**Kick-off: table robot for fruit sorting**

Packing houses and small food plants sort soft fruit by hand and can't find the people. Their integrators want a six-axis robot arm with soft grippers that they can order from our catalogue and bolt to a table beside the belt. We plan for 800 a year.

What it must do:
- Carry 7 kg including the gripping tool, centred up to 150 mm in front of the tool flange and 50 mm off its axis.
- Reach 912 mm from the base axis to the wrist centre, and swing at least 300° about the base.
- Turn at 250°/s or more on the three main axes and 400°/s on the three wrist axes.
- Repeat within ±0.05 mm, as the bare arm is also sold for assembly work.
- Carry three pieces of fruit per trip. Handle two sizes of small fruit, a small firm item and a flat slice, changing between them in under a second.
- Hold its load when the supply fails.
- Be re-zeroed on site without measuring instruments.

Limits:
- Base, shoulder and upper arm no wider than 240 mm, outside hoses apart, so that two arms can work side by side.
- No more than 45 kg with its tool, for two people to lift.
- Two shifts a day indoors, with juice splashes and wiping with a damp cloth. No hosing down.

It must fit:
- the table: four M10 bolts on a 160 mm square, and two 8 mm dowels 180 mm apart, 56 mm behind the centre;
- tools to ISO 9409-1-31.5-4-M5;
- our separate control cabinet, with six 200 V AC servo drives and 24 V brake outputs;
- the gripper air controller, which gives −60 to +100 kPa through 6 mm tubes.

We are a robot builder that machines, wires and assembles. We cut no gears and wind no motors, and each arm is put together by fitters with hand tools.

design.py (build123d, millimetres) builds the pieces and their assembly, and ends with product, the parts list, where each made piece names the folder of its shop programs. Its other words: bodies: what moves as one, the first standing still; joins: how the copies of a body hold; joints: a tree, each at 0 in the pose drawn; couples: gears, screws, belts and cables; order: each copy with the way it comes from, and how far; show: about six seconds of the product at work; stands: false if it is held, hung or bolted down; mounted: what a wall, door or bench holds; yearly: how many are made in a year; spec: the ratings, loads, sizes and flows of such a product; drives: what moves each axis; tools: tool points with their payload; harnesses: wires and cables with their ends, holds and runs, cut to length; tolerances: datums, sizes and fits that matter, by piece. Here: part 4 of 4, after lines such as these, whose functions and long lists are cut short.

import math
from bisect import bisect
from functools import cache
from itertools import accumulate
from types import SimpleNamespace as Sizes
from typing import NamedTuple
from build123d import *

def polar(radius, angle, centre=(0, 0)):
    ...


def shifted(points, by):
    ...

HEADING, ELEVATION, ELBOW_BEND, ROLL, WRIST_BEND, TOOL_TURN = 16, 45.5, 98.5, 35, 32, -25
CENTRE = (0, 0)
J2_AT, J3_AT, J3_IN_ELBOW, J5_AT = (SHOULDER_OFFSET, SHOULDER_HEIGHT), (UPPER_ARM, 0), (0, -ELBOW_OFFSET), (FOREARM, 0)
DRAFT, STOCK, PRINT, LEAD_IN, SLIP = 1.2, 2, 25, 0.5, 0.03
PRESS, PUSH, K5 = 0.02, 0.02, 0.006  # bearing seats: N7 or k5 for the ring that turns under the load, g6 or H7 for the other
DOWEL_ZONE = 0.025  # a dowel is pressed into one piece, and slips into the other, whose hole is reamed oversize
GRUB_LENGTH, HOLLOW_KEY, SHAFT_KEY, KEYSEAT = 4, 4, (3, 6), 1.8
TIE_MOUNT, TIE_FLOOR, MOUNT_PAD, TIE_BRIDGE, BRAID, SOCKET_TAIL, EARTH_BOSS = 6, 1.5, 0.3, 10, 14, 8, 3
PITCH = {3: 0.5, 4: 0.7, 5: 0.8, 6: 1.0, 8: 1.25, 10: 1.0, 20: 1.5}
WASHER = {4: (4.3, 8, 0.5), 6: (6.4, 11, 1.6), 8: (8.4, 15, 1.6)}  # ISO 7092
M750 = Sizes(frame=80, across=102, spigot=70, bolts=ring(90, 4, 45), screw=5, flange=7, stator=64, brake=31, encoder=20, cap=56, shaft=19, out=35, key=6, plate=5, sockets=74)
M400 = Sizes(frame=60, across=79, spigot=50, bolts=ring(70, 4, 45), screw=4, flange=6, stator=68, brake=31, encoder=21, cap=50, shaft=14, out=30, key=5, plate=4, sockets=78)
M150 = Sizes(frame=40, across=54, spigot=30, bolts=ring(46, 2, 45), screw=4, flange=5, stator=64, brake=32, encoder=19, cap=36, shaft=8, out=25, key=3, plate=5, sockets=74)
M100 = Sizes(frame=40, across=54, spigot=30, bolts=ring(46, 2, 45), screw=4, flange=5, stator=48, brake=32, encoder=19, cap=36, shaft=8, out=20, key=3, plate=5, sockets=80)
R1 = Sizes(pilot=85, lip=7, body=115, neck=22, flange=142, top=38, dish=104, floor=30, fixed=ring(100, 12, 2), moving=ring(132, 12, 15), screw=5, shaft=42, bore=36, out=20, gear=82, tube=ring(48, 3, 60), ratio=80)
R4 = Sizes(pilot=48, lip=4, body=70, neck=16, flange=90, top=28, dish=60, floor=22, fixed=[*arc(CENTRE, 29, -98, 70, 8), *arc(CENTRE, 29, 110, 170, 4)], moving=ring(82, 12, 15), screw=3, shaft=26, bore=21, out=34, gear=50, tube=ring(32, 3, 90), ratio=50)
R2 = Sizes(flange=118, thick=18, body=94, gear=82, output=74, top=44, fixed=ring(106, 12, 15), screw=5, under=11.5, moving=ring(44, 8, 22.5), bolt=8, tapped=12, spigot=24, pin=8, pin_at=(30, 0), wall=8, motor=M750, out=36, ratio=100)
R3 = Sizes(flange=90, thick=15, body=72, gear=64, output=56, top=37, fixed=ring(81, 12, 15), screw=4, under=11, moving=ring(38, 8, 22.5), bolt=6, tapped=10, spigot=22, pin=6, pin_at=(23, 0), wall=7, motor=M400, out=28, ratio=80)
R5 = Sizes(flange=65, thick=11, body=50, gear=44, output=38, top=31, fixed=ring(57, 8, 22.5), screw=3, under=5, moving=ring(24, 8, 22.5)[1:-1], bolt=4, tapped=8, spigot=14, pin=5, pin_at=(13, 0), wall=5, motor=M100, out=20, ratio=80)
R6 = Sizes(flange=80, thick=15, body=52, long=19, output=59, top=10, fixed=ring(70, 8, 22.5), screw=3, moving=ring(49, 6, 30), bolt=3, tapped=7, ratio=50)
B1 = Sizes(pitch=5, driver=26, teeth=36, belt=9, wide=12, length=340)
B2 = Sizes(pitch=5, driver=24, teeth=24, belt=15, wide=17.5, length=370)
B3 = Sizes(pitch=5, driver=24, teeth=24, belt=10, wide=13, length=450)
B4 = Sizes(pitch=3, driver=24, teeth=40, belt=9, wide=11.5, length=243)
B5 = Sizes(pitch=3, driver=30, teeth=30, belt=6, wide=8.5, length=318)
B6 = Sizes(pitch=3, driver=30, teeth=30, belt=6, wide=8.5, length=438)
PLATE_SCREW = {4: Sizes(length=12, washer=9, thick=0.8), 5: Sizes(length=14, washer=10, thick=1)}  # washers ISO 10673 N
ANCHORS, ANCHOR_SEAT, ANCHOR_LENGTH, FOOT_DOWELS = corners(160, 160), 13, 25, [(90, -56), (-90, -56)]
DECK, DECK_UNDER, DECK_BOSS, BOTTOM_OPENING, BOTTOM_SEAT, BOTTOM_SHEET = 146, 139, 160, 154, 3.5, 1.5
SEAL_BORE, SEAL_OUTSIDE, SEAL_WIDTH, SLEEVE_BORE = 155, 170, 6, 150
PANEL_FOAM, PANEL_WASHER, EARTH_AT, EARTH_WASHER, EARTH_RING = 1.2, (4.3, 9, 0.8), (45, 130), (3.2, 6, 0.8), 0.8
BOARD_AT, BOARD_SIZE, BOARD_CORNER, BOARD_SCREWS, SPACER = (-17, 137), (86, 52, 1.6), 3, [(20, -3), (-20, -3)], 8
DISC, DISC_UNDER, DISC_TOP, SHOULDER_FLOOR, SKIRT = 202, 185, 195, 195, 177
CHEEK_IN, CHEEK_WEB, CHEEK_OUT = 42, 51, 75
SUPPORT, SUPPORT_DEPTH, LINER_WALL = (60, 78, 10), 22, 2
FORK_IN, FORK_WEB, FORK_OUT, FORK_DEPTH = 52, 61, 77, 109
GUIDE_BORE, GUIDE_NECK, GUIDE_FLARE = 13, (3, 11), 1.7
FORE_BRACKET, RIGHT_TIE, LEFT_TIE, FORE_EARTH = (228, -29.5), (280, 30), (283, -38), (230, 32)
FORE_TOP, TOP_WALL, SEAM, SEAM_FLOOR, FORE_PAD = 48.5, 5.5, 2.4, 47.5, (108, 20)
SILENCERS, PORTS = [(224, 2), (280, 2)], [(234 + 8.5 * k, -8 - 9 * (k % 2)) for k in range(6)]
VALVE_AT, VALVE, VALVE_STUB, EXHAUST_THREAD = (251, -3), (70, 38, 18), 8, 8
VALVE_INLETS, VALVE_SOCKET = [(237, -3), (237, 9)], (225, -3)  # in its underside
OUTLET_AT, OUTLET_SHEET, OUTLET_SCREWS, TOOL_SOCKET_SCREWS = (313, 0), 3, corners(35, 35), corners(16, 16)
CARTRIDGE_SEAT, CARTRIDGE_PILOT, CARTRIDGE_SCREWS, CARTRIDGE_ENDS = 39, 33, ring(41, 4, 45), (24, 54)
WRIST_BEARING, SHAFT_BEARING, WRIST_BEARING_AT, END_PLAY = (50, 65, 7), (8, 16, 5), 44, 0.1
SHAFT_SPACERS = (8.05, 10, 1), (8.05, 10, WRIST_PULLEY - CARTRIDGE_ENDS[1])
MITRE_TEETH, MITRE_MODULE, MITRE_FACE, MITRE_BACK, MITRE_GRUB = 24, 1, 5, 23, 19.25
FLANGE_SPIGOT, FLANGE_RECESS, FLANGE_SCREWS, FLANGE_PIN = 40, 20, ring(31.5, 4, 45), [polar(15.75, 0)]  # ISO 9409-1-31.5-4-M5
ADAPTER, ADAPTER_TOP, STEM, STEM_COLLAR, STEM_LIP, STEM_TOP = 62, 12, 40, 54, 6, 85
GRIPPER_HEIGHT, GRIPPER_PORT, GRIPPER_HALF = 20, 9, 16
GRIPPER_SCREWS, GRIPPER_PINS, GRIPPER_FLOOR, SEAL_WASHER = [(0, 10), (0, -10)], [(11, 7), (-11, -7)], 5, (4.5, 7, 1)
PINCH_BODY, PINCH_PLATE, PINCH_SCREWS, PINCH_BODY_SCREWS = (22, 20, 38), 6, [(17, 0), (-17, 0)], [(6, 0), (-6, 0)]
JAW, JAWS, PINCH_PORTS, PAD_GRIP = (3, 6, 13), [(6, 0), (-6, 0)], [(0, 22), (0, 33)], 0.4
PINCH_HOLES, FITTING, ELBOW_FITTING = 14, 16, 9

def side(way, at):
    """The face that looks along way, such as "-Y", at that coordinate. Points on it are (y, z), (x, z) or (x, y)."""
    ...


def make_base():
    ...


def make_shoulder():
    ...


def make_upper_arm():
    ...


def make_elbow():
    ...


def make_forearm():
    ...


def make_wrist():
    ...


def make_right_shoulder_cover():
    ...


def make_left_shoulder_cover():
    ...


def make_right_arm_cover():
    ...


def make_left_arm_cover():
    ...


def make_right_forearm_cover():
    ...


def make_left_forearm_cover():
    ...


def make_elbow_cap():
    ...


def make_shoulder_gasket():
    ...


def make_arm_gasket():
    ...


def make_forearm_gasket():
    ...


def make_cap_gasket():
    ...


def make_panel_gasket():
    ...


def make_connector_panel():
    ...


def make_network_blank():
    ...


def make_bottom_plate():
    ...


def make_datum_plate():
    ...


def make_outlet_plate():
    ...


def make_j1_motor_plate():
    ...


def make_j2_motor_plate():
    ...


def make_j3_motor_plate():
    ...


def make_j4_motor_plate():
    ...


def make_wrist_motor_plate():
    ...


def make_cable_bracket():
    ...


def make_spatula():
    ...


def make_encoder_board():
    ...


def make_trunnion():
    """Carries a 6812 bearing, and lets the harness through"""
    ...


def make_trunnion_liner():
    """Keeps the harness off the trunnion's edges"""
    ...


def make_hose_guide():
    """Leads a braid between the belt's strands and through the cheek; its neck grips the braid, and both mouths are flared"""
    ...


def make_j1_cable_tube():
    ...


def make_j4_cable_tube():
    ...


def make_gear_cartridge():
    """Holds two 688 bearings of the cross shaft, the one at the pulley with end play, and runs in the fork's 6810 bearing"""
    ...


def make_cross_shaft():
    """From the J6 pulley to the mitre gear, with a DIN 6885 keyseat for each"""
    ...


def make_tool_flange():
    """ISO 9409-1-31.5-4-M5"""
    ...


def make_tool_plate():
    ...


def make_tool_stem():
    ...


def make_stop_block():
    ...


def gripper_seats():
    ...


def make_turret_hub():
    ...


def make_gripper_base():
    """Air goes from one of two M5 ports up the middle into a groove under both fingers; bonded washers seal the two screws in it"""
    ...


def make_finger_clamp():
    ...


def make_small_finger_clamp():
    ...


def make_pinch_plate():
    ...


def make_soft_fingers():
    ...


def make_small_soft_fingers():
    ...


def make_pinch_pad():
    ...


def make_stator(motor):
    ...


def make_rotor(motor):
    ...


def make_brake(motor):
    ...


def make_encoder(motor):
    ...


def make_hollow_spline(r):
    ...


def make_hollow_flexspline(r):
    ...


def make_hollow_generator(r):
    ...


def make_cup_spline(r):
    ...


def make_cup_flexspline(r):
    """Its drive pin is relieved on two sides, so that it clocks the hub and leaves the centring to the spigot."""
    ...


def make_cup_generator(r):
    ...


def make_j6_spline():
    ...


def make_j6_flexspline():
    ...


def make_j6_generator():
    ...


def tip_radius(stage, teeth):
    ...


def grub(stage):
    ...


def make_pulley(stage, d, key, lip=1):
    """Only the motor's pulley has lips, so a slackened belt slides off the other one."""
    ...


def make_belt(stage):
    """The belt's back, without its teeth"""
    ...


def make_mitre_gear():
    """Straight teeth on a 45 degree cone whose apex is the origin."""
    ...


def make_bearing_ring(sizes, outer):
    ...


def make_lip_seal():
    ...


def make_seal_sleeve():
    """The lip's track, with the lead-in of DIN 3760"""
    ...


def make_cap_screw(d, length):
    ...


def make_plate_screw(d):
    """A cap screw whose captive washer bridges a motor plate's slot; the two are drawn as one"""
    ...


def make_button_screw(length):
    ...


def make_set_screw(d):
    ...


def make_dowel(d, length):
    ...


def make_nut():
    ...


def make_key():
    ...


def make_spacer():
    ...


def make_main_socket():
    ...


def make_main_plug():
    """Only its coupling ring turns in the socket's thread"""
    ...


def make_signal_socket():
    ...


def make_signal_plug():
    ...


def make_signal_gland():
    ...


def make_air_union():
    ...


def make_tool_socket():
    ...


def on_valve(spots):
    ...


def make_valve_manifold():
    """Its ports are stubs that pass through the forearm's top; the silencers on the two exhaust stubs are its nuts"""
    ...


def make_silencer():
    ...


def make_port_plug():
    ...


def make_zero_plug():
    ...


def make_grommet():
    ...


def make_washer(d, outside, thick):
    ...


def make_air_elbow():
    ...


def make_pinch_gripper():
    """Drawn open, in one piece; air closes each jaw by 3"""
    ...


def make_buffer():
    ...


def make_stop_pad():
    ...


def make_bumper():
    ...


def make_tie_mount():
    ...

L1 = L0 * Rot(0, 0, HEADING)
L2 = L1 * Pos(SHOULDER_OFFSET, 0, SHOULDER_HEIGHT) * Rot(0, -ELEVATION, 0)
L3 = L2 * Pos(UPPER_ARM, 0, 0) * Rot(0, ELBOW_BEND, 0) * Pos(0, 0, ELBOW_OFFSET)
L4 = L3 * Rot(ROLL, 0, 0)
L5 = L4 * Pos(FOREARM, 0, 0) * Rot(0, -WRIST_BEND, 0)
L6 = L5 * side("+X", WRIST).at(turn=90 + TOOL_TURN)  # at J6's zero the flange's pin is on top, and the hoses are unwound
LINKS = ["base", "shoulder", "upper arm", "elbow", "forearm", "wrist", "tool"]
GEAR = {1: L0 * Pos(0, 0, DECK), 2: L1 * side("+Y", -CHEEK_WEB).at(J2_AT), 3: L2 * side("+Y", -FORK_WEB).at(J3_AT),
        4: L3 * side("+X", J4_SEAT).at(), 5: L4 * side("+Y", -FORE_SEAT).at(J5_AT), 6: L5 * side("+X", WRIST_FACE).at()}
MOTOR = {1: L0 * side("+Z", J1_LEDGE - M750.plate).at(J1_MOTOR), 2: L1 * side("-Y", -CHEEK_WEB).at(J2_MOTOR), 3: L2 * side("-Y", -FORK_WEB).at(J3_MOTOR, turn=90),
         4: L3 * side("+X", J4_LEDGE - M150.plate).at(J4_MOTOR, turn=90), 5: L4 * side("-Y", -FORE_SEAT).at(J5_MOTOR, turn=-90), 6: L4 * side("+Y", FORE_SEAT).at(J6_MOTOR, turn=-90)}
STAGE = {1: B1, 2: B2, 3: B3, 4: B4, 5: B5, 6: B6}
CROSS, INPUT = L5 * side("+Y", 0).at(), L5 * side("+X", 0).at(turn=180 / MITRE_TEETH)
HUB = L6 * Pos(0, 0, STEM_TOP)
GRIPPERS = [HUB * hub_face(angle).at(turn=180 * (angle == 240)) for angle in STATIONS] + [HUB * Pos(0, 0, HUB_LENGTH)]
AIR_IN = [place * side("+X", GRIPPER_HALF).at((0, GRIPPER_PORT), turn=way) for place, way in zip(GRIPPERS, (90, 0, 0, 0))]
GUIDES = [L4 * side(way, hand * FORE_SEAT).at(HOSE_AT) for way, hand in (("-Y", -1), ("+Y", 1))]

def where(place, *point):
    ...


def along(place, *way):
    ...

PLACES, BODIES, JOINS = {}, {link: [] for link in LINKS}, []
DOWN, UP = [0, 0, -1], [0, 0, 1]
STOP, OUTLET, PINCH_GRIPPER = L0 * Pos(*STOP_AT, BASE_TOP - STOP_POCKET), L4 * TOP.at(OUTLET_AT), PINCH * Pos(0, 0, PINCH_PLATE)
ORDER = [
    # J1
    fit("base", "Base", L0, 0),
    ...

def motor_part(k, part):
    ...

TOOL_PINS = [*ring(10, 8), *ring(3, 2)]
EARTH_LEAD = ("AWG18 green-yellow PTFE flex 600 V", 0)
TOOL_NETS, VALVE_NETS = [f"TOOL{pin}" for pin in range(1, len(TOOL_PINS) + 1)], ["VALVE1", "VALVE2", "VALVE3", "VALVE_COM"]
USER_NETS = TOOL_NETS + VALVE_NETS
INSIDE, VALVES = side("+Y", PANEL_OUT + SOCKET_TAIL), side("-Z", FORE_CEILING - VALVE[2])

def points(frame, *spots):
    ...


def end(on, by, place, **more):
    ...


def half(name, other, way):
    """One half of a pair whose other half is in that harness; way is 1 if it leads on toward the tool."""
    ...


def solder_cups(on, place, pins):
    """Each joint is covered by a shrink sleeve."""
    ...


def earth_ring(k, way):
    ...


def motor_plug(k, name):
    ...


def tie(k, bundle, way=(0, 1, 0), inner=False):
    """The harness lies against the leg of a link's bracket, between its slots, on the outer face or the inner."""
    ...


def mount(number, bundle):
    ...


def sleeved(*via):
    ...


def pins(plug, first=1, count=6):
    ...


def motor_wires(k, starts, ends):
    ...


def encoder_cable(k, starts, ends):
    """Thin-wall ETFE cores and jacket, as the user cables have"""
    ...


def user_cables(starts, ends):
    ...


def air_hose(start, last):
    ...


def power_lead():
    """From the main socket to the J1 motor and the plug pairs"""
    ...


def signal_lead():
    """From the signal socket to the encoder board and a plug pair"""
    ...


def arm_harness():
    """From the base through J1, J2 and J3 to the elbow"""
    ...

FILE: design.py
def forearm_harness():
    """From the elbow through J4, behind which it lies in a coil round the axis, to the wrist motors, the valves and the tool socket"""
    ends = {name: half(name, "Arm", 1)[name] | {"fitted_in_place": True} for name in ("wrist", "lines")}  # their contacts pass the J4 tube before the housings go on
    ends |= {"outlet": solder_cups("Tool socket-1", OUTLET * side("-Z", OUTLET_SHEET - SOCKET_TAIL).at(), TOOL_PINS),
             "valves": end("Valve manifold-1", "JST PH 4", L4 * VALVES.at(VALVE_SOCKET)), "earth4": earth_ring(4, along(L4, 0, 0, -1))}
    wires = [["PE", "wrist.13", "earth4.1", *EARTH_LEAD]]
    cables = user_cables(pins("lines", 1, len(USER_NETS)), pins("outlet", 1, len(TOOL_NETS)) + pins("valves", 1, len(VALVE_NETS)))
    for k, first in ((5, 1), (6, 7)):
        ends |= motor_plug(k, "motor") | motor_plug(k, "encoder")
        wires += motor_wires(k, pins("wrist", first), pins(f"motor{k}"))
        cables.append(encoder_cable(k, pins("lines", len(USER_NETS) + first), pins(f"encoder{k}")))
    for n, inlet in enumerate(VALVE_INLETS, 1):
        ends |= half(f"joint{n}", "Arm", 1) | {f"inlet{n}": end("Valve manifold-1", "fitting", L4 * VALVES.at(inlet))}
        cables.append(air_hose(f"joint{n}", f"inlet{n}"))
    holds = {"elbow": tie(3, 12, UP), "forearm": tie(4, 12)}
    holds |= {name: {"tie": "Forearm-1", "at": where(L4, x, 42 * hand, z + 4 * hand), "along": along(L4, 1, 0, 0)} for name, (x, z), hand in (("right", RIGHT_TIE, -1), ("left", LEFT_TIE, 1))}
    coil = [(135 + 10 * n, *polar(30, 270 + 45 * n)) for n in range(7)]
    runs = [["wrist", 110, *points(L3, (-76, 24, 8), (-62, 2, 0)), "elbow"],
            ["lines", 100, *points(L3, (-72, 16, 8), (-56, -1, -1)), "elbow"],
            *([f"joint{n}", 115 - 5 * n, *points(L3, (-68, 20 - 5 * n, 18), (-52, 0, 2)), "elbow"] for n in (1, 2)),
            sleeved("elbow", 370, *points(L3, (45, 0, 0)), *points(L4, (105, 0, 0), *coil), "forearm"),
            ["forearm", 118, *points(L4, (244, -28, -18), (250, 0, -30), (264, 34, -34)), "left"],
            ["left", 96, *points(L4, (310, 40, -37), (328, 50, -38), (333, 62, -32)), "motor5"],
            ["left", 128, *points(L4, (322, 38, -37), (343, 52, -33), (332, 67, -27)), "encoder5"],
            ["forearm", 62, *points(L4, (244, -52, -14), (252, -62, -20)), "motor6"],
            ["forearm", 78, *points(L4, (245, -54, -17), (262, -62, -24)), "encoder6"],
            ["forearm", 65, *points(L4, (243, -48, -12), (234, -56, -4)), "earth4"],
            ["forearm", 78, *points(L4, (243, -39, 0), (255, -40, 24)), "right", 92, *points(L4, (310, -36, 30), (330, -18, 26), (318, -4, 26)), "outlet"],
            ["forearm", 75, *points(L4, (241, -30, -13), (233, -8, -2)), "valves"],
            *(["forearm", 62 + 12 * n, *points(L4, (243, -28, -14), (241, y - 4, -2)), f"inlet{n}"] for n, (_, y) in enumerate(VALVE_INLETS, 1))]
    return {"name": "Forearm", "after": "Port plug-6", "ends": ends, "holds": holds, "runs": runs, "wires": wires, "cables": cables}


def gripper_hoses(name, hand, arch, loop, over_wrist, fork, way_in, tubes):
    """Three air tubes in a braid, from the grippers' own air controller along one side of the arm, through the forearm's cheek and in a loop over the wrist.

    The tubes part at fork; each has its elbow's number, its length and its way there.
    """
    def beside(frame, *spots):
        return points(frame, *((x, hand * y, z) for x, y, z in spots))

    n = (hand + 3) // 2
    # The hoses go on to the table in a slack loop that J1 drags along; they end beside the shoulder
    ends = {"supply": {"by": "open", "body": "shoulder", "at": beside(L1, (-94, 134, 196))[0], "out": along(L1, 1, -0.1 * hand, 0.6)}}
    holds = {"shoulder": mount(n + 1, BRAID), "arm": mount(n + 3, BRAID), "forearm": mount(n + 5, BRAID),
             "cheek": {"by": f"Hose guide-{n}", "at": where(GUIDES[n - 1], 0, 0, sum(GUIDE_NECK) / 2), "along": along(GUIDES[n - 1])},
             "fork": {"at": where(HUB, *fork), "along": along(HUB, *way_in)}}
    runs = [sleeved("supply", 149, "shoulder", 375, *beside(L2, (22, 112, -10), (103, 112, 9), (194, 108, 13)),
                    "arm", arch, *beside(L2, (396, 108, -4), (493, 105, -26)), *beside(L3, (87, 80, 89)), *beside(L4, (210, 18, 111), (278, 62, 66)),
                    "forearm", 79, *beside(L4, (372, 90, 8), (389, 78, 1)), "cheek", loop, *beside(L4, (391, 38, 1), (390, 22, 16)), *points(L4, *over_wrist), "fork")]
    for number, length, way in tubes:
        ends[f"gripper{number}"] = end(f"Air elbow-{number}", "fitting", PLACES["Air elbow"][number - 1] * side("+X", FITTING).at((0, ELBOW_FITTING)))
        runs.append(["fork", length, *points(HUB, *way), f"gripper{number}"])
    return {"name": name, "ends": ends, "holds": holds, "runs": runs, "cables": [{"kind": "black PU hose", "d": 6, "from": "supply", "to": f"gripper{number}"} for number, _, _ in tubes]}


# The loops over the wrist are cut for the whole travel of J5 and J6, and so stand out further than the sorting cycle needs
HARNESSES = [power_lead(), signal_lead(), arm_harness(), forearm_harness(),
             gripper_hoses("Right hoses", -1, 605, 540, [(394, -8, 46), (410, 35, 58), (440, 110, 45), (490, 170, 35), (540, 150, 55), (535, 75, 100)], (54, 0, -36), (-0.45, 1, 0.25),
                           [(4, 105, [(44, -36, -22), (26, -50, -8)]), (1, 185, [(28, -30, -36), (-8, -32, -42), (-42, 0, -34)]), (2, 210, [(30, -35, -38), (-10, -37, -47), (-50, 4, -38)])]),
             gripper_hoses("Left hoses", 1, 637, 580, [(392, 8, 54), (400, -35, 85), (420, -115, 112), (465, -160, 145), (510, -122, 185), (528, -45, 197)], (88, 46, 18), (-0.8, -0.5, 0.85),
                           [(3, 100, [(40, 44, 50)]), (5, 114, [(32, 52, 44)]), (6, 75, [(76, 14, 42)])])]


def placed(name, piece):
    return [place * piece for place in PLACES[name]]


if __name__ == "__main__":
    assembly = Compound(children=[
        *placed("Base", make_base()),  # Base
        *placed("J1 lip seal", make_lip_seal()),  # J1 lip seal
        *placed("J1 circular spline", make_hollow_spline(R1)),  # J1 circular spline
        *placed("J1 flexspline", make_hollow_flexspline(R1)),  # J1 flexspline
        *placed("J1 wave generator", make_hollow_generator(R1)),  # J1 wave generator
        *placed("J1 cable tube", make_j1_cable_tube()),  # J1 cable tube
        *placed("J1 reducer pulley", make_pulley(B1, R1.shaft, HOLLOW_KEY, lip=0)),  # J1 reducer pulley
        *placed("Shoulder", make_shoulder()),  # Shoulder
        *placed("Seal sleeve", make_seal_sleeve()),  # Seal sleeve
        *placed("J2 bumper", make_bumper()),  # J2 bumper
        *placed("Motor stator 750 W", make_stator(M750)),  # Motor stator 750 W
        *placed("Motor rotor 750 W", make_rotor(M750)),  # Motor rotor 750 W
        *placed("Motor brake 750 W", make_brake(M750)),  # Motor brake 750 W
        *placed("Motor encoder 750 W", make_encoder(M750)),  # Motor encoder 750 W
        *placed("J1 motor plate", make_j1_motor_plate()),  # J1 motor plate
        *placed("J1 motor pulley", make_pulley(B1, M750.shaft, M750.key)),  # J1 motor pulley
        *placed("J1 belt", make_belt(B1)),  # J1 belt
        *placed("Cable bracket", make_cable_bracket()),  # Cable bracket
        *placed("J2 motor plate", make_j2_motor_plate()),  # J2 motor plate
        *placed("J2 motor pulley", make_pulley(B2, M750.shaft, M750.key)),  # J2 motor pulley
        *placed("J2 reducer pulley", make_pulley(B2, M750.shaft, M750.key, lip=0)),  # J2 reducer pulley
        *placed("Upper arm", make_upper_arm()),  # Upper arm
        *placed("Bearing 6812 inner ring", make_bearing_ring(SUPPORT, outer=False)),  # Bearing 6812 inner ring
        *placed("Bearing 6812 outer ring", make_bearing_ring(SUPPORT, outer=True)),  # Bearing 6812 outer ring
        *placed("J2 circular spline", make_cup_spline(R2)),  # J2 circular spline
        *placed("J2 flexspline", make_cup_flexspline(R2)),  # J2 flexspline
        *placed("J2 wave generator", make_cup_generator(R2)),  # J2 wave generator
        *placed("Trunnion", make_trunnion()),  # Trunnion
        *placed("Trunnion liner", make_trunnion_liner()),  # Trunnion liner
        *placed("Zero plug", make_zero_plug()),  # Zero plug
        *placed("J2 belt", make_belt(B2)),  # J2 belt
        *placed("Motor stator 400 W", make_stator(M400)),  # Motor stator 400 W
        *placed("Motor rotor 400 W", make_rotor(M400)),  # Motor rotor 400 W
        *placed("Motor brake 400 W", make_brake(M400)),  # Motor brake 400 W
        *placed("Motor encoder 400 W", make_encoder(M400)),  # Motor encoder 400 W
        *placed("J3 motor plate", make_j3_motor_plate()),  # J3 motor plate
        *placed("J3 motor pulley", make_pulley(B3, M400.shaft, M400.key)),  # J3 motor pulley
        *placed("J3 reducer pulley", make_pulley(B3, M400.shaft, M400.key, lip=0)),  # J3 reducer pulley
        *placed("J4 circular spline", make_hollow_spline(R4)),  # J4 circular spline
        *placed("J4 flexspline", make_hollow_flexspline(R4)),  # J4 flexspline
        *placed("J4 wave generator", make_hollow_generator(R4)),  # J4 wave generator
        *placed("J4 cable tube", make_j4_cable_tube()),  # J4 cable tube
        *placed("J4 reducer pulley", make_pulley(B4, R4.shaft, HOLLOW_KEY, lip=0)),  # J4 reducer pulley
        *placed("Forearm", make_forearm()),  # Forearm
        *placed("Elbow", make_elbow()),  # Elbow
        *placed("J3 circular spline", make_cup_spline(R3)),  # J3 circular spline
        *placed("J3 flexspline", make_cup_flexspline(R3)),  # J3 flexspline
        *placed("J3 wave generator", make_cup_generator(R3)),  # J3 wave generator
        *placed("J3 belt", make_belt(B3)),  # J3 belt
        *placed("Motor stator 150 W", make_stator(M150)),  # Motor stator 150 W
        *placed("Motor rotor 150 W", make_rotor(M150)),  # Motor rotor 150 W
        *placed("Motor brake 150 W", make_brake(M150)),  # Motor brake 150 W
        *placed("Motor encoder 150 W", make_encoder(M150)),  # Motor encoder 150 W
        *placed("Motor stator 100 W", make_stator(M100)),  # Motor stator 100 W
        *placed("Motor rotor 100 W", make_rotor(M100)),  # Motor rotor 100 W
        *placed("Motor brake 100 W", make_brake(M100)),  # Motor brake 100 W
        *placed("Motor encoder 100 W", make_encoder(M100)),  # Motor encoder 100 W
        *placed("J4 motor plate", make_j4_motor_plate()),  # J4 motor plate
        *placed("J4 motor pulley", make_pulley(B4, M150.shaft, M150.key)),  # J4 motor pulley
        *placed("J4 belt", make_belt(B4)),  # J4 belt
        *placed("Wrist", make_wrist()),  # Wrist
        *placed("J5 circular spline", make_cup_spline(R5)),  # J5 circular spline
        *placed("J5 flexspline", make_cup_flexspline(R5)),  # J5 flexspline
        *placed("J5 wave generator", make_cup_generator(R5)),  # J5 wave generator
        *placed("Wrist motor pulley", make_pulley(B5, M100.shaft, M100.key)),  # Wrist motor pulley
        *placed("Wrist pulley", make_pulley(B5, M100.shaft, M100.key, lip=0)),  # Wrist pulley
        *placed("J6 circular spline", make_j6_spline()),  # J6 circular spline
        *placed("J6 flexspline", make_j6_flexspline()),  # J6 flexspline
        *placed("J6 wave generator", make_j6_generator()),  # J6 wave generator
        *placed("Mitre gear", make_mitre_gear()),  # Mitre gear
        *placed("Bearing 6810 inner ring", make_bearing_ring(WRIST_BEARING, outer=False)),  # Bearing 6810 inner ring
        *placed("Bearing 6810 outer ring", make_bearing_ring(WRIST_BEARING, outer=True)),  # Bearing 6810 outer ring
        *placed("Gear cartridge", make_gear_cartridge()),  # Gear cartridge
        *placed("Bearing 688 inner ring", make_bearing_ring(SHAFT_BEARING, outer=False)),  # Bearing 688 inner ring
        *placed("Bearing 688 outer ring", make_bearing_ring(SHAFT_BEARING, outer=True)),  # Bearing 688 outer ring
        *placed("Cross shaft", make_cross_shaft()),  # Cross shaft
        *placed("Key", make_key()),  # Key
        *placed("Grease plug", make_port_plug()),  # Grease plug
        *placed("Gear spacer", make_washer(*SHAFT_SPACERS[0])),  # Gear spacer
        *placed("Pulley spacer", make_washer(*SHAFT_SPACERS[1])),  # Pulley spacer
        *placed("Valve manifold", make_valve_manifold()),  # Valve manifold
        *placed("Hose guide", make_hose_guide()),  # Hose guide
        *placed("Grommet", make_grommet()),  # Grommet
        *placed("Wrist motor plate", make_wrist_motor_plate()),  # Wrist motor plate
        *placed("J5 belt", make_belt(B5)),  # J5 belt
        *placed("J6 belt", make_belt(B6)),  # J6 belt
        *placed("Tool flange", make_tool_flange()),  # Tool flange
        *placed("Silencer", make_silencer()),  # Silencer
        *placed("Port plug", make_port_plug()),  # Port plug
        *placed("Outlet plate", make_outlet_plate()),  # Outlet plate
        *placed("Tool socket", make_tool_socket()),  # Tool socket
        *placed("Connector panel", make_connector_panel()),  # Connector panel
        *placed("Main socket", make_main_socket()),  # Main socket
        *placed("Signal socket", make_signal_socket()),  # Signal socket
        *placed("Network blank", make_network_blank()),  # Network blank
        *placed("Air union", make_air_union()),  # Air union
        *placed("Board spacer", make_spacer()),  # Board spacer
        *placed("Encoder board", make_encoder_board()),  # Encoder board
        *placed("Panel gasket", make_panel_gasket()),  # Panel gasket
        *placed("Panel washer", make_washer(*PANEL_WASHER)),  # Panel washer
        *placed("Earth washer", make_washer(*EARTH_WASHER)),  # Earth washer
        *placed("Earth screw M3x5", make_cap_screw(3, 5)),  # Earth screw M3x5
        *placed("Earth screw M4x8", make_cap_screw(4, 8)),  # Earth screw M4x8
        *placed("Shoulder gasket", make_shoulder_gasket()),  # Shoulder gasket
        *placed("Right shoulder cover", make_right_shoulder_cover()),  # Right shoulder cover
        *placed("Tie mount", make_tie_mount()),  # Tie mount
        *placed("Left shoulder cover", make_left_shoulder_cover()),  # Left shoulder cover
        *placed("Arm gasket", make_arm_gasket()),  # Arm gasket
        *placed("Right arm cover", make_right_arm_cover()),  # Right arm cover
        *placed("Left arm cover", make_left_arm_cover()),  # Left arm cover
        *placed("Forearm gasket", make_forearm_gasket()),  # Forearm gasket
        *placed("Right forearm cover", make_right_forearm_cover()),  # Right forearm cover
        *placed("Left forearm cover", make_left_forearm_cover()),  # Left forearm cover
        *placed("Bottom plate", make_bottom_plate()),  # Bottom plate
        *placed("Stop block", make_stop_block()),  # Stop block
        *placed("Stop pad", make_stop_pad()),  # Stop pad
        *placed("Datum plate", make_datum_plate()),  # Datum plate
        *placed("J3 buffer", make_buffer()),  # J3 buffer
        *placed("J5 buffer", make_buffer()),  # J5 buffer
        *placed("Cap gasket", make_cap_gasket()),  # Cap gasket
        *placed("Elbow cap", make_elbow_cap()),  # Elbow cap
        *placed("Dowel", make_dowel(5, 10)),  # Dowel
        *placed("Tool plate", make_tool_plate()),  # Tool plate
        *placed("Pinch gripper", make_pinch_gripper()),  # Pinch gripper
        *placed("Pinch plate", make_pinch_plate()),  # Pinch plate
        *placed("Pinch pad", make_pinch_pad()),  # Pinch pad
        *placed("Air elbow", make_air_elbow()),  # Air elbow
        *placed("Tool stem", make_tool_stem()),  # Tool stem
        *placed("Turret hub", make_turret_hub()),  # Turret hub
        *placed("Spatula", make_spatula()),  # Spatula
        *placed("Gripper base", make_gripper_base()),  # Gripper base
        *placed("Seal washer", make_washer(*SEAL_WASHER)),  # Seal washer
        *placed("Soft fingers", make_soft_fingers()),  # Soft fingers
        *placed("Small soft fingers", make_small_soft_fingers()),  # Small soft fingers
        *placed("Finger clamp", make_finger_clamp()),  # Finger clamp
        *placed("Small finger clamp", make_small_finger_clamp()),  # Small finger clamp
        *placed("Gripper dowel", make_dowel(3, 8)),  # Gripper dowel
        *placed("Foot bolt", make_cap_screw(10, ANCHOR_LENGTH)),  # Foot bolt
        *placed("Main plug", make_main_plug()),  # Main plug
        *placed("Signal plug", make_signal_plug()),  # Signal plug
        *placed("Signal gland", make_signal_gland()),  # Signal gland
        *placed("Button screw M3x6", make_button_screw(6)),  # Button screw M3x6
        *placed("Button screw M3x8", make_button_screw(8)),  # Button screw M3x8
        *placed("Nut M3", make_nut()),  # Nut M3
        *placed("Cap screw M3x5", make_cap_screw(3, 5)),  # Cap screw M3x5
        *placed("Cap screw M3x6", make_cap_screw(3, 6)),  # Cap screw M3x6
        *placed("Cap screw M3x8", make_cap_screw(3, 8)),  # Cap screw M3x8
        *placed("Cap screw M3x10", make_cap_screw(3, 10)),  # Cap screw M3x10
        *placed("Cap screw M3x12", make_cap_screw(3, 12)),  # Cap screw M3x12
        *placed("Cap screw M3x16", make_cap_screw(3, 16)),  # Cap screw M3x16
        *placed("Cap screw M3x20", make_cap_screw(3, 20)),  # Cap screw M3x20
        *placed("Cap screw M3x30", make_cap_screw(3, 30)),  # Cap screw M3x30
        *placed("Cap screw M4x8", make_cap_screw(4, 8)),  # Cap screw M4x8
        *placed("Cap screw M4x10", make_cap_screw(4, 10)),  # Cap screw M4x10
        *placed("Cap screw M4x12", make_cap_screw(4, 12)),  # Cap screw M4x12
        *placed("Cap screw M4x20", make_cap_screw(4, 20)),  # Cap screw M4x20
        *placed("Cap screw M5x12", make_cap_screw(5, 12)),  # Cap screw M5x12
        *placed("Cap screw M5x16", make_cap_screw(5, 16)),  # Cap screw M5x16
        *placed("Cap screw M5x20", make_cap_screw(5, 20)),  # Cap screw M5x20
        *placed("Cap screw M5x25", make_cap_screw(5, 25)),  # Cap screw M5x25
        *placed("Cap screw M6x16", make_cap_screw(6, 16)),  # Cap screw M6x16
        *placed("Cap screw M6x30", make_cap_screw(6, 30)),  # Cap screw M6x30
        *placed("Cap screw M8x20", make_cap_screw(8, 20)),  # Cap screw M8x20
        *placed("Plate screw M4x12", make_plate_screw(4)),  # Plate screw M4x12
        *placed("Plate screw M5x14", make_plate_screw(5)),  # Plate screw M5x14
        *placed("Washer M4", make_washer(*WASHER[4])),  # Washer M4
        *placed("Washer M6", make_washer(*WASHER[6])),  # Washer M6
        *placed("Washer M8", make_washer(*WASHER[8])),  # Washer M8
        *placed("Set screw M3x4", make_set_screw(3)),  # Set screw M3x4
        *placed("Set screw M4x4", make_set_screw(4)),  # Set screw M4x4
    ])


# ================================================================ Product
WHITE, GREY, DARK, ANODISED = "#f1f0f6 paint", "#8b8b92 paint", "#38373d paint", "#77746c aluminium"
# The castings are solution treated and aged to T6 before they are machined, a step that the routes leave out
CAST, BAR, SHEET, STEEL = "aluminium A356", "aluminium 6061-T6", "aluminium 5052-H32", "mild steel S235"


def made(material, finish, *names):
    return {name: {"folder": name.lower().replace(" ", "_"), "material": material, "finish": finish} for name in names}


def bought(name, finish, material, grams, threads=()):
    return {"bought": name, "finish": finish, "material": material, "grams": grams, "threads": list(threads)}


def thread(d, points, first, last, male=False, pitch=None):
    return [{"male": male, "d": d, "pitch": pitch or PITCH[d], "from": [*at, first], "to": [*at, last]} for at in points]


def cross_thread(d, z, outside, inside):
    return [{"male": False, "d": d, "pitch": PITCH[d], "from": [0, outside, z], "to": [0, inside, z]}]


def servo(power, motor, torque, brake, grams, rpm=6000):
    """The short builds that motor makers sell for robots, with the shaft's length to order"""
    name = f"AC servo motor {power} 200 V, {torque} N m at 3000 rpm, {rpm} rpm at most, frame {motor.frame}, short build, shaft {motor.shaft} x {motor.out}, with 24 V brake {brake} N m and absolute encoder"
    parts = zip(("stator", "rotor", "brake", "encoder"), ("black paint", "steel", "aluminium", "#a01c1c plastic"), (STEEL, "steel C45", STEEL, "PA6-GF30"), grams)
    return {f"Motor {part} {power}": bought(name, finish, material, mass) for part, finish, material, mass in parts}


def reducer(k, r, size, grams):
    """The gear set has a catalogue size; its housing and input shaft are made to order"""
    hollow = hasattr(r, "bore")
    name = f"strain wave reducer size {size}, {r.ratio}:1, sealed, with crossed roller bearing and input bearings" + ", hollow shaft" * hollow
    fixed = thread(r.screw, r.fixed, 0, 11) if hollow else []
    moving = thread(3, r.tube, r.floor, r.neck + 1) if hollow else thread(r.bolt, r.moving, r.top, r.top - r.tapped)
    parts = zip(("circular spline", "flexspline", "wave generator"), ("blackened steel", "steel", "steel"), grams, (fixed, moving, []))
    return {f"J{k} {part}": bought(name, finish, "alloy steel 42CrMo4", mass, threads) for part, finish, mass, threads in parts}


def timing_pulley(stage, d, grams, form="flanged"):
    teeth = stage.driver if form == "flanged" else stage.teeth
    root = tip_radius(stage, teeth) - 0.43 * stage.pitch
    return bought(f"timing pulley HTD {stage.pitch}M, {teeth} teeth, belt {stage.belt}, {form}, keyed bore {d}", "aluminium", BAR, grams, cross_thread(grub(stage), stage.wide / 2, root, d / 2))


def plate_screw(d, grams):
    screw = PLATE_SCREW[d]
    name = f"socket cap screw M{d}x{screw.length} with captive washer {screw.washer} x {screw.thick}, 300 HV, ISO 10644"
    return {f"Plate screw M{d}x{screw.length}": bought(name, "zinc steel", "alloy steel 42CrMo4", grams, thread(d, [CENTRE], 0, screw.thick - screw.length, True))}


# Cap screws are class 12.9, button and plate screws 10.9, in zinc flake; all go in with thread locker. Those of the PC-ABS covers have a nylon patch instead, and take 0.25 N m.
# The reducers, gear cartridge, bottom plate, outlet plate, network blank, sockets and valve stubs are bedded in liquid sealant, which is left out
STANDARDS = {"Cap screw": "ISO4762", "Earth screw": "ISO4762", "Button screw": "ISO7380", "Set screw": "ISO4026"}
AIR_STUD = thread(5, [CENTRE], 0, -4, True)
PIECES = {
    **made(CAST, DARK, "Base"),
    **made(CAST, GREY, "Shoulder", "Upper arm"),
    **made(CAST, WHITE, "Elbow", "Forearm", "Wrist"),
    **made("PC-ABS", "#f1f0f6 plastic", "Elbow cap", *(f"{hand} {name} cover" for hand in ("Right", "Left") for name in ("shoulder", "arm", "forearm"))),
    **made("foam", "#303030 rubber", "Shoulder gasket", "Arm gasket", "Forearm gasket", "Cap gasket", "Panel gasket"),
    **made(SHEET, "#45444d paint", "Connector panel", "Network blank"),
    **made(SHEET, WHITE, "Outlet plate"),
    **made(SHEET, "aluminium", "Datum plate"),
    **made("steel DC01", "zinc steel", "Bottom plate", "Cable bracket"),
    **made(STEEL, "zinc steel", "J1 motor plate", "J2 motor plate", "J3 motor plate", "J4 motor plate", "Wrist motor plate"),
    **made(STEEL, "blackened steel", "Stop block"),
    **made(BAR, "aluminium", "Trunnion", "Gear cartridge", "Gripper base"),
    **made(BAR, ANODISED, "Tool plate", "Tool stem", "Turret hub", "Pinch plate"),
    **made(BAR, "#1c1c20 aluminium", "Finger clamp", "Small finger clamp"),
    **made("acetal (POM)", "white plastic", "J1 cable tube", "J4 cable tube", "Trunnion liner", "Hose guide"),
    **made("steel C45", "blackened steel", "Cross shaft"),
    **made("stainless steel 303", "stainless steel", "Tool flange"),
    **made("stainless spring steel 301", "stainless steel", "Spatula"),
    **made("silicone", "#1626b8 plastic", "Soft fingers", "Small soft fingers", "Pinch pad"),  # air curls the fingers; they are drawn at rest
    **made("FR4", "green plastic", "Encoder board"),
    **servo("750 W", M750, 2.39, 2.4, (1500, 700, 640, 60)),
    **servo("400 W", M400, 1.27, 1.3, (780, 340, 380, 50)),
    **servo("150 W", M150, 0.48, 0.48, (390, 140, 190, 30), 6500),
    **servo("100 W", M100, 0.32, 0.35, (290, 110, 190, 30)),
    **reducer(1, R1, 32, (1400, 1150, 450)),
    **reducer(2, R2, 32, (1600, 780, 720)),
    **reducer(3, R3, 25, (790, 360, 350)),
    **reducer(4, R4, 20, (350, 360, 170)),
    **reducer(5, R5, 17, (310, 140, 110)),
    **reducer(6, R6, 14, (330, 150, 50)),
    "J1 motor pulley": timing_pulley(B1, M750.shaft, 30),
    "J1 reducer pulley": timing_pulley(B1, R1.shaft, 29, "plain"),
    "J2 motor pulley": timing_pulley(B2, M750.shaft, 33),
    "J2 reducer pulley": timing_pulley(B2, M750.shaft, 30, "plain"),
    "J3 motor pulley": timing_pulley(B3, M400.shaft, 29),
    "J3 reducer pulley": timing_pulley(B3, M400.shaft, 26, "plain"),
    "J4 motor pulley": timing_pulley(B4, M150.shaft, 10),
    "J4 reducer pulley": timing_pulley(B4, R4.shaft, 15, "plain"),
    "Wrist motor pulley": timing_pulley(B5, M100.shaft, 12),
    "Wrist pulley": timing_pulley(B5, M100.shaft, 11, "plain"),
    **{f"J{k} belt": bought(f"timing belt HTD {s.length}-{s.pitch}M-{s.belt}", "black rubber", "rubber CR", round(s.length * s.belt * s.pitch / 1800)) for k, s in STAGE.items()},
    "Mitre gear": bought(f"mitre gear, module {MITRE_MODULE}, {MITRE_TEETH} teeth, hardened and ground, keyed bore 8", "steel", "case-hardening steel 16MnCr5", 24, cross_thread(3, MITRE_GRUB, 9, 4)),
    **{f"Bearing {size} {which} ring": bought(f"ball bearing {size}-2RS", "steel", "bearing steel 100Cr6", grams) for size, which, grams in ((6812, "inner", 35), (6812, "outer", 70), (6810, "inner", 18), (6810, "outer", 34), (688, "inner", 1.4), (688, "outer", 2.6))},
    "J1 lip seal": bought(f"radial shaft seal {SEAL_BORE}x{SEAL_OUTSIDE}x{SEAL_WIDTH}", "black rubber", "rubber NBR", 25),
    "Seal sleeve": bought(f"shaft wear sleeve {SLEEVE_BORE}x{SEAL_BORE}x{DISC_UNDER - SKIRT}, hardened and plunge ground", "steel", "bearing steel 100Cr6", 72),
    **{name: {"bought": f"{STANDARDS[kind]} {size}", "finish": "zinc steel"} for name in PLACES for kind, _, size in [name.rpartition(" ")] if kind in STANDARDS},
    **plate_screw(4, 2.4),
    **plate_screw(5, 3.8),
    **{f"Washer M{d}": bought(f"hardened washer ISO 7092 M{d} 300 HV", "zinc steel", "steel C45", grams) for d, grams in ((4, 0.15), (6, 0.8), (8, 1.5))},
    "Key": bought(f"parallel key DIN 6885 A {SHAFT_KEY[0]} x {SHAFT_KEY[0]} x {SHAFT_KEY[1]}", "steel", "steel C45", 0.4),
    "Foot bolt": {"bought": f"ISO4762 M10x{ANCHOR_LENGTH}", "finish": "zinc steel"},
    "Dowel": {"bought": "ISO2338 5x10"},
    "Gripper dowel": {"bought": "ISO2338 3x8"},
    "Nut M3": {"bought": "ISO4032 M3", "finish": "zinc steel"},
    "Board spacer": bought(f"hexagon spacer M3 x {SPACER}, tapped through", "brass", "brass C360", 1.3, thread(3, [CENTRE], 0, SPACER)),
    "Main socket": bought("circular connector, 42 poles, 500 V 15 A, panel socket", "black plastic", "aluminium A380", 90, thread(36, [CENTRE], 26, 12, pitch=1.5)),
    "Main plug": bought("circular connector, 42 poles, plug of the controller cable", "#b9b9c0 plastic", "aluminium A380", 160, thread(36, [CENTRE], 26, 13, True, 1.5)),
    "Signal socket": bought("screened latching rectangular connector, 36 poles, socket and plug", "#b8b0a0 steel", "zinc", 25),
    "Signal plug": bought("screened latching rectangular connector, 36 poles, socket and plug", "#b8b0a0 steel", "zinc", 60, thread(20, [CENTRE], 68, 59, pitch=1.5)),
    "Signal gland": bought("cable gland M20", "#d9d8dc plastic", "PA6", 15, thread(20, [CENTRE], 68, 60, True, 1.5)),
    "Air union": bought("push-in bulkhead union M10x1, 4 mm tube", "nickel", "brass C360", 18, thread(10, [CENTRE], 0, -SOCKET_TAIL, True)),
    "Tool socket": bought("circular flange socket, 10 poles", "black plastic", "PBT-GF30", 10),
    "Valve manifold": bought("three 5/2 solenoid valves 24 V 0.35 W on a bulkhead manifold, ported to order", "aluminium", BAR, 110,
                             thread(5, on_valve(PORTS), TOP_WALL, -2) + thread(VALVE_STUB, on_valve(SILENCERS), TOP_WALL, TOP_WALL + EXHAUST_THREAD, True, 1)),
    "Silencer": bought("cap silencer M8x1", "#88868a steel", "brass C360", 7, thread(VALVE_STUB, [CENTRE], 0, EXHAUST_THREAD + 2, pitch=1)),
    "Grease plug": bought("port plug M5 with seal", "nickel", "brass C360", 1.5, AIR_STUD),
    "Port plug": bought("port plug M5 with seal", "nickel", "brass C360", 1.5, AIR_STUD),
    "Zero plug": bought("silicone hole plug 5", "black rubber", "silicone", 0.3),
    "Grommet": bought("silicone grommet 20 x 23 x 2.5", "#f1f0f6 rubber", "silicone", 0.9),
    "Seal washer": bought("bonded seal M4, 4.5 x 7 x 1, with NBR lip", "stainless steel", "stainless steel 304", 0.15),
    "Panel washer": {"bought": "ISO7089 M4"},
    "Earth washer": bought("serrated contact washer M3", "zinc steel", "spring steel", 0.1),
    "Gear spacer": bought("bearing spacer 8 x 10 x 1", "steel", "steel C45", 0.2),
    "Pulley spacer": bought("bearing spacer 8 x 10 x 7.5", "steel", "steel C45", 1.6),
    "Air elbow": bought("push-in swivel elbow M5, 6 mm tube", "nickel", "brass C360", 6, AIR_STUD),
    "Pinch gripper": bought("miniature pneumatic gripper, 10 mm bore, 6 mm stroke", "#2c2c2e paint", BAR, 55,
                            thread(3, PINCH_BODY_SCREWS, 0, 7) + [port for _, z in PINCH_PORTS for port in cross_thread(5, z, PINCH_BODY[1] / 2, PINCH_BODY[1] / 2 - 5)]),
    **{name: bought("urethane buffer 26 x 10 on a steel sleeve with spigot", "#d6a62c plastic", "TPU", 9) for name in ("J3 buffer", "J5 buffer")},
    "Stop pad": bought("self-adhesive urethane pad 22 x 17 x 4", "#c99a2a plastic", "TPU", 1.8),
    "J2 bumper": bought("urethane stop 60 x 22 x 9, 90 Shore A, bonded to a steel plate with two holes", "#d6a62c plastic", "TPU", 32),
    "Tie mount": bought("cable tie saddle for an M3 screw", "black plastic", "PA6", 1),
}

# Axis: its place with z along it, its range about the robot's own zero, the drawn pose from that zero, reducer, rated and peak N m, degrees a second
# Urethane stops meet J1, J2, J3 and J5 up to 2 degrees past these ranges. They bear the drives' peak torque and a run-in at teaching speed; from full speed the controller's limits brake first.
# J4 and J6 turn more than once round, and have the controller's limits and their zero slots only.
AXES = {
    1: (GEAR[1], (-170, 170), HEADING - 90, R1, 150, 390, 300),
    2: (L2 * side("-Y", 0).at(), (-135, 80), ELEVATION - 90, R2, 175, 430, 280),
    3: (L2 * side("-Y", 0).at(J3_AT), (-150, 100), -ELBOW_BEND, R3, 80, 175, 360),
    4: (GEAR[4], (-190, 190), ROLL, R4, 20, 58, 450),
    5: (L5 * side("-Y", 0).at(), (-120, 120), WRIST_BEND, R5, 20, 56, 450),
    6: (GEAR[6], (-360, 360), TOOL_TURN, R6, 7, 23, 720),
}
PULLEYS = {k: (f"J{k} motor pulley-1", f"J{k} reducer pulley-1") if k < 5 else (f"Wrist motor pulley-{k - 4}", f"Wrist pulley-{k - 4}") for k in AXES}


def hinge(name, on, moves, place):
    return {"name": name, "type": "hinge", "on": on, "moves": moves, "at": where(place), "axis": along(place)}


JOINTS, COUPLES, DRIVES = [], [], []
for k, (axis, travel, pose, gearing, rated, peak, speed) in AXES.items():
    JOINTS += [hinge(f"J{k}", LINKS[k - 1], LINKS[k], axis) | {"range": [limit - pose for limit in travel]},
               hinge(f"J{k} input", LINKS[k - 1], f"J{k} input", axis) | {"at": where(GEAR[k])},
               hinge(f"J{k} rotor", LINKS[min(k - 1, 4)], f"J{k} rotor", MOTOR[k])]
    COUPLES.append({"follows": f"J{k} input", "drive": f"J{k}", "ratio": -gearing.ratio, "between": [f"J{k} wave generator-1", f"J{k} flexspline-1"], "unit": True})
    if k == 6:
        # Its belt crosses J5, so the J6 motor also turns by J5's angle to keep the flange still; the couples leave that out
        JOINTS.append(hinge("J6 cross shaft", "wrist", "J6 cross shaft", CROSS * Pos(0, 0, CARTRIDGE_SEAT)))
        COUPLES.append({"follows": "J6 cross shaft", "drive": "J6 input", "ratio": -1, "between": ["Mitre gear-2", "Mitre gear-1"]})
    COUPLES.append({"follows": f"J{k} rotor", "drive": "J6 cross shaft" if k == 6 else f"J{k} input", "between": PULLEYS[k], "belt": f"J{k} belt-1"})
    DRIVES.append({"joint": f"J{k}", "by": [motor_part(k, "stator"), motor_part(k, "rotor")], "rated": rated, "peak": peak, "speed": speed, "brake": True} | ({"with": "J5"} if k == 6 else {}))


def located(on, spots, d, zone=0.15):
    """Holes that are placed from the pilot beside them."""
    return [{"at": where(place, 0, 0, -3), "d": d, "position": zone} for place in on.each(spots)]


product = {
    "name": "Six-axis robot arm with soft grippers",
    "yearly": 800,
    "pieces": PIECES,
    "bodies": BODIES,
    "joins": JOINS,
    "joints": JOINTS,
    "couples": COUPLES,
    "drives": DRIVES,
    "tools": [{"on": "Tool flange-1", "at": where(L6), "payload_kg": 7}],
    "harnesses": HARNESSES,
    "order": ORDER,
    "stands": False,
    "mounted": ["Base-1", *(name for name in BODIES["base"] if name.startswith("Foot bolt"))],
    "tolerances": {"Shoulder": {"features": located(side("-Z", DECK + R1.top), R1.moving, R1.screw) + located(side("-Y", -CHEEK_WEB), shifted(R2.fixed, J2_AT), R2.screw)},
                   "Upper arm": {"features": located(side("-Y", -FORK_WEB), shifted(R3.fixed, J3_AT), R3.screw)},
                   "Tool flange": {"features": located(side("+Z", 0), FLANGE_PIN, 5, DOWEL_ZONE)},
                   "Tool stem": {"features": located(side("-Z", ADAPTER_TOP), FLANGE_PIN, 5, DOWEL_ZONE) + located(side("+Z", STEM_TOP), FLANGE_PIN, 5, DOWEL_ZONE)},
                   "Turret hub": {"features": located(side("-Z", 0), FLANGE_PIN, 5 + PUSH, DOWEL_ZONE) + [hole for on in gripper_seats() for hole in located(on, GRIPPER_PINS, 3, DOWEL_ZONE)]},
                   "Gripper base": {"features": located(side("-Z", 0), GRIPPER_PINS, 3 + SLIP, DOWEL_ZONE)}},
    "show": [{"move": {"J1": -60, "J2": -10, "J3": -6, "J4": -35, "J5": 37, "J6": 85}, "seconds": 1.5},
             {"move": {"J1": -20, "J2": 25, "J3": 20, "J4": -10, "J5": 0, "J6": 40}, "seconds": 1.2},
             {"move": {"J1": 112, "J2": -12, "J3": 0, "J4": -45, "J5": 42, "J6": -35}, "seconds": 1.8},
             {"move": {"J1": 0, "J2": 0, "J3": 0, "J4": 0, "J5": 0, "J6": 0}, "seconds": 1.5}],
    # The mass is an estimate: 36 kg of arm and 1.5 kg of tool.
    "spec": {"grams": 37500, "mates": [["Tool flange-1", "PCD 31.5"]],
             "flows": [{"of": "air", "bar": 1, "in": where(inlet, FITTING - 2, 0, ELBOW_FITTING), "out": where(place, 0, 12, GRIPPER_HEIGHT + 18), "bore": 1.5} for inlet, place in zip(AIR_IN, GRIPPERS)]},
}
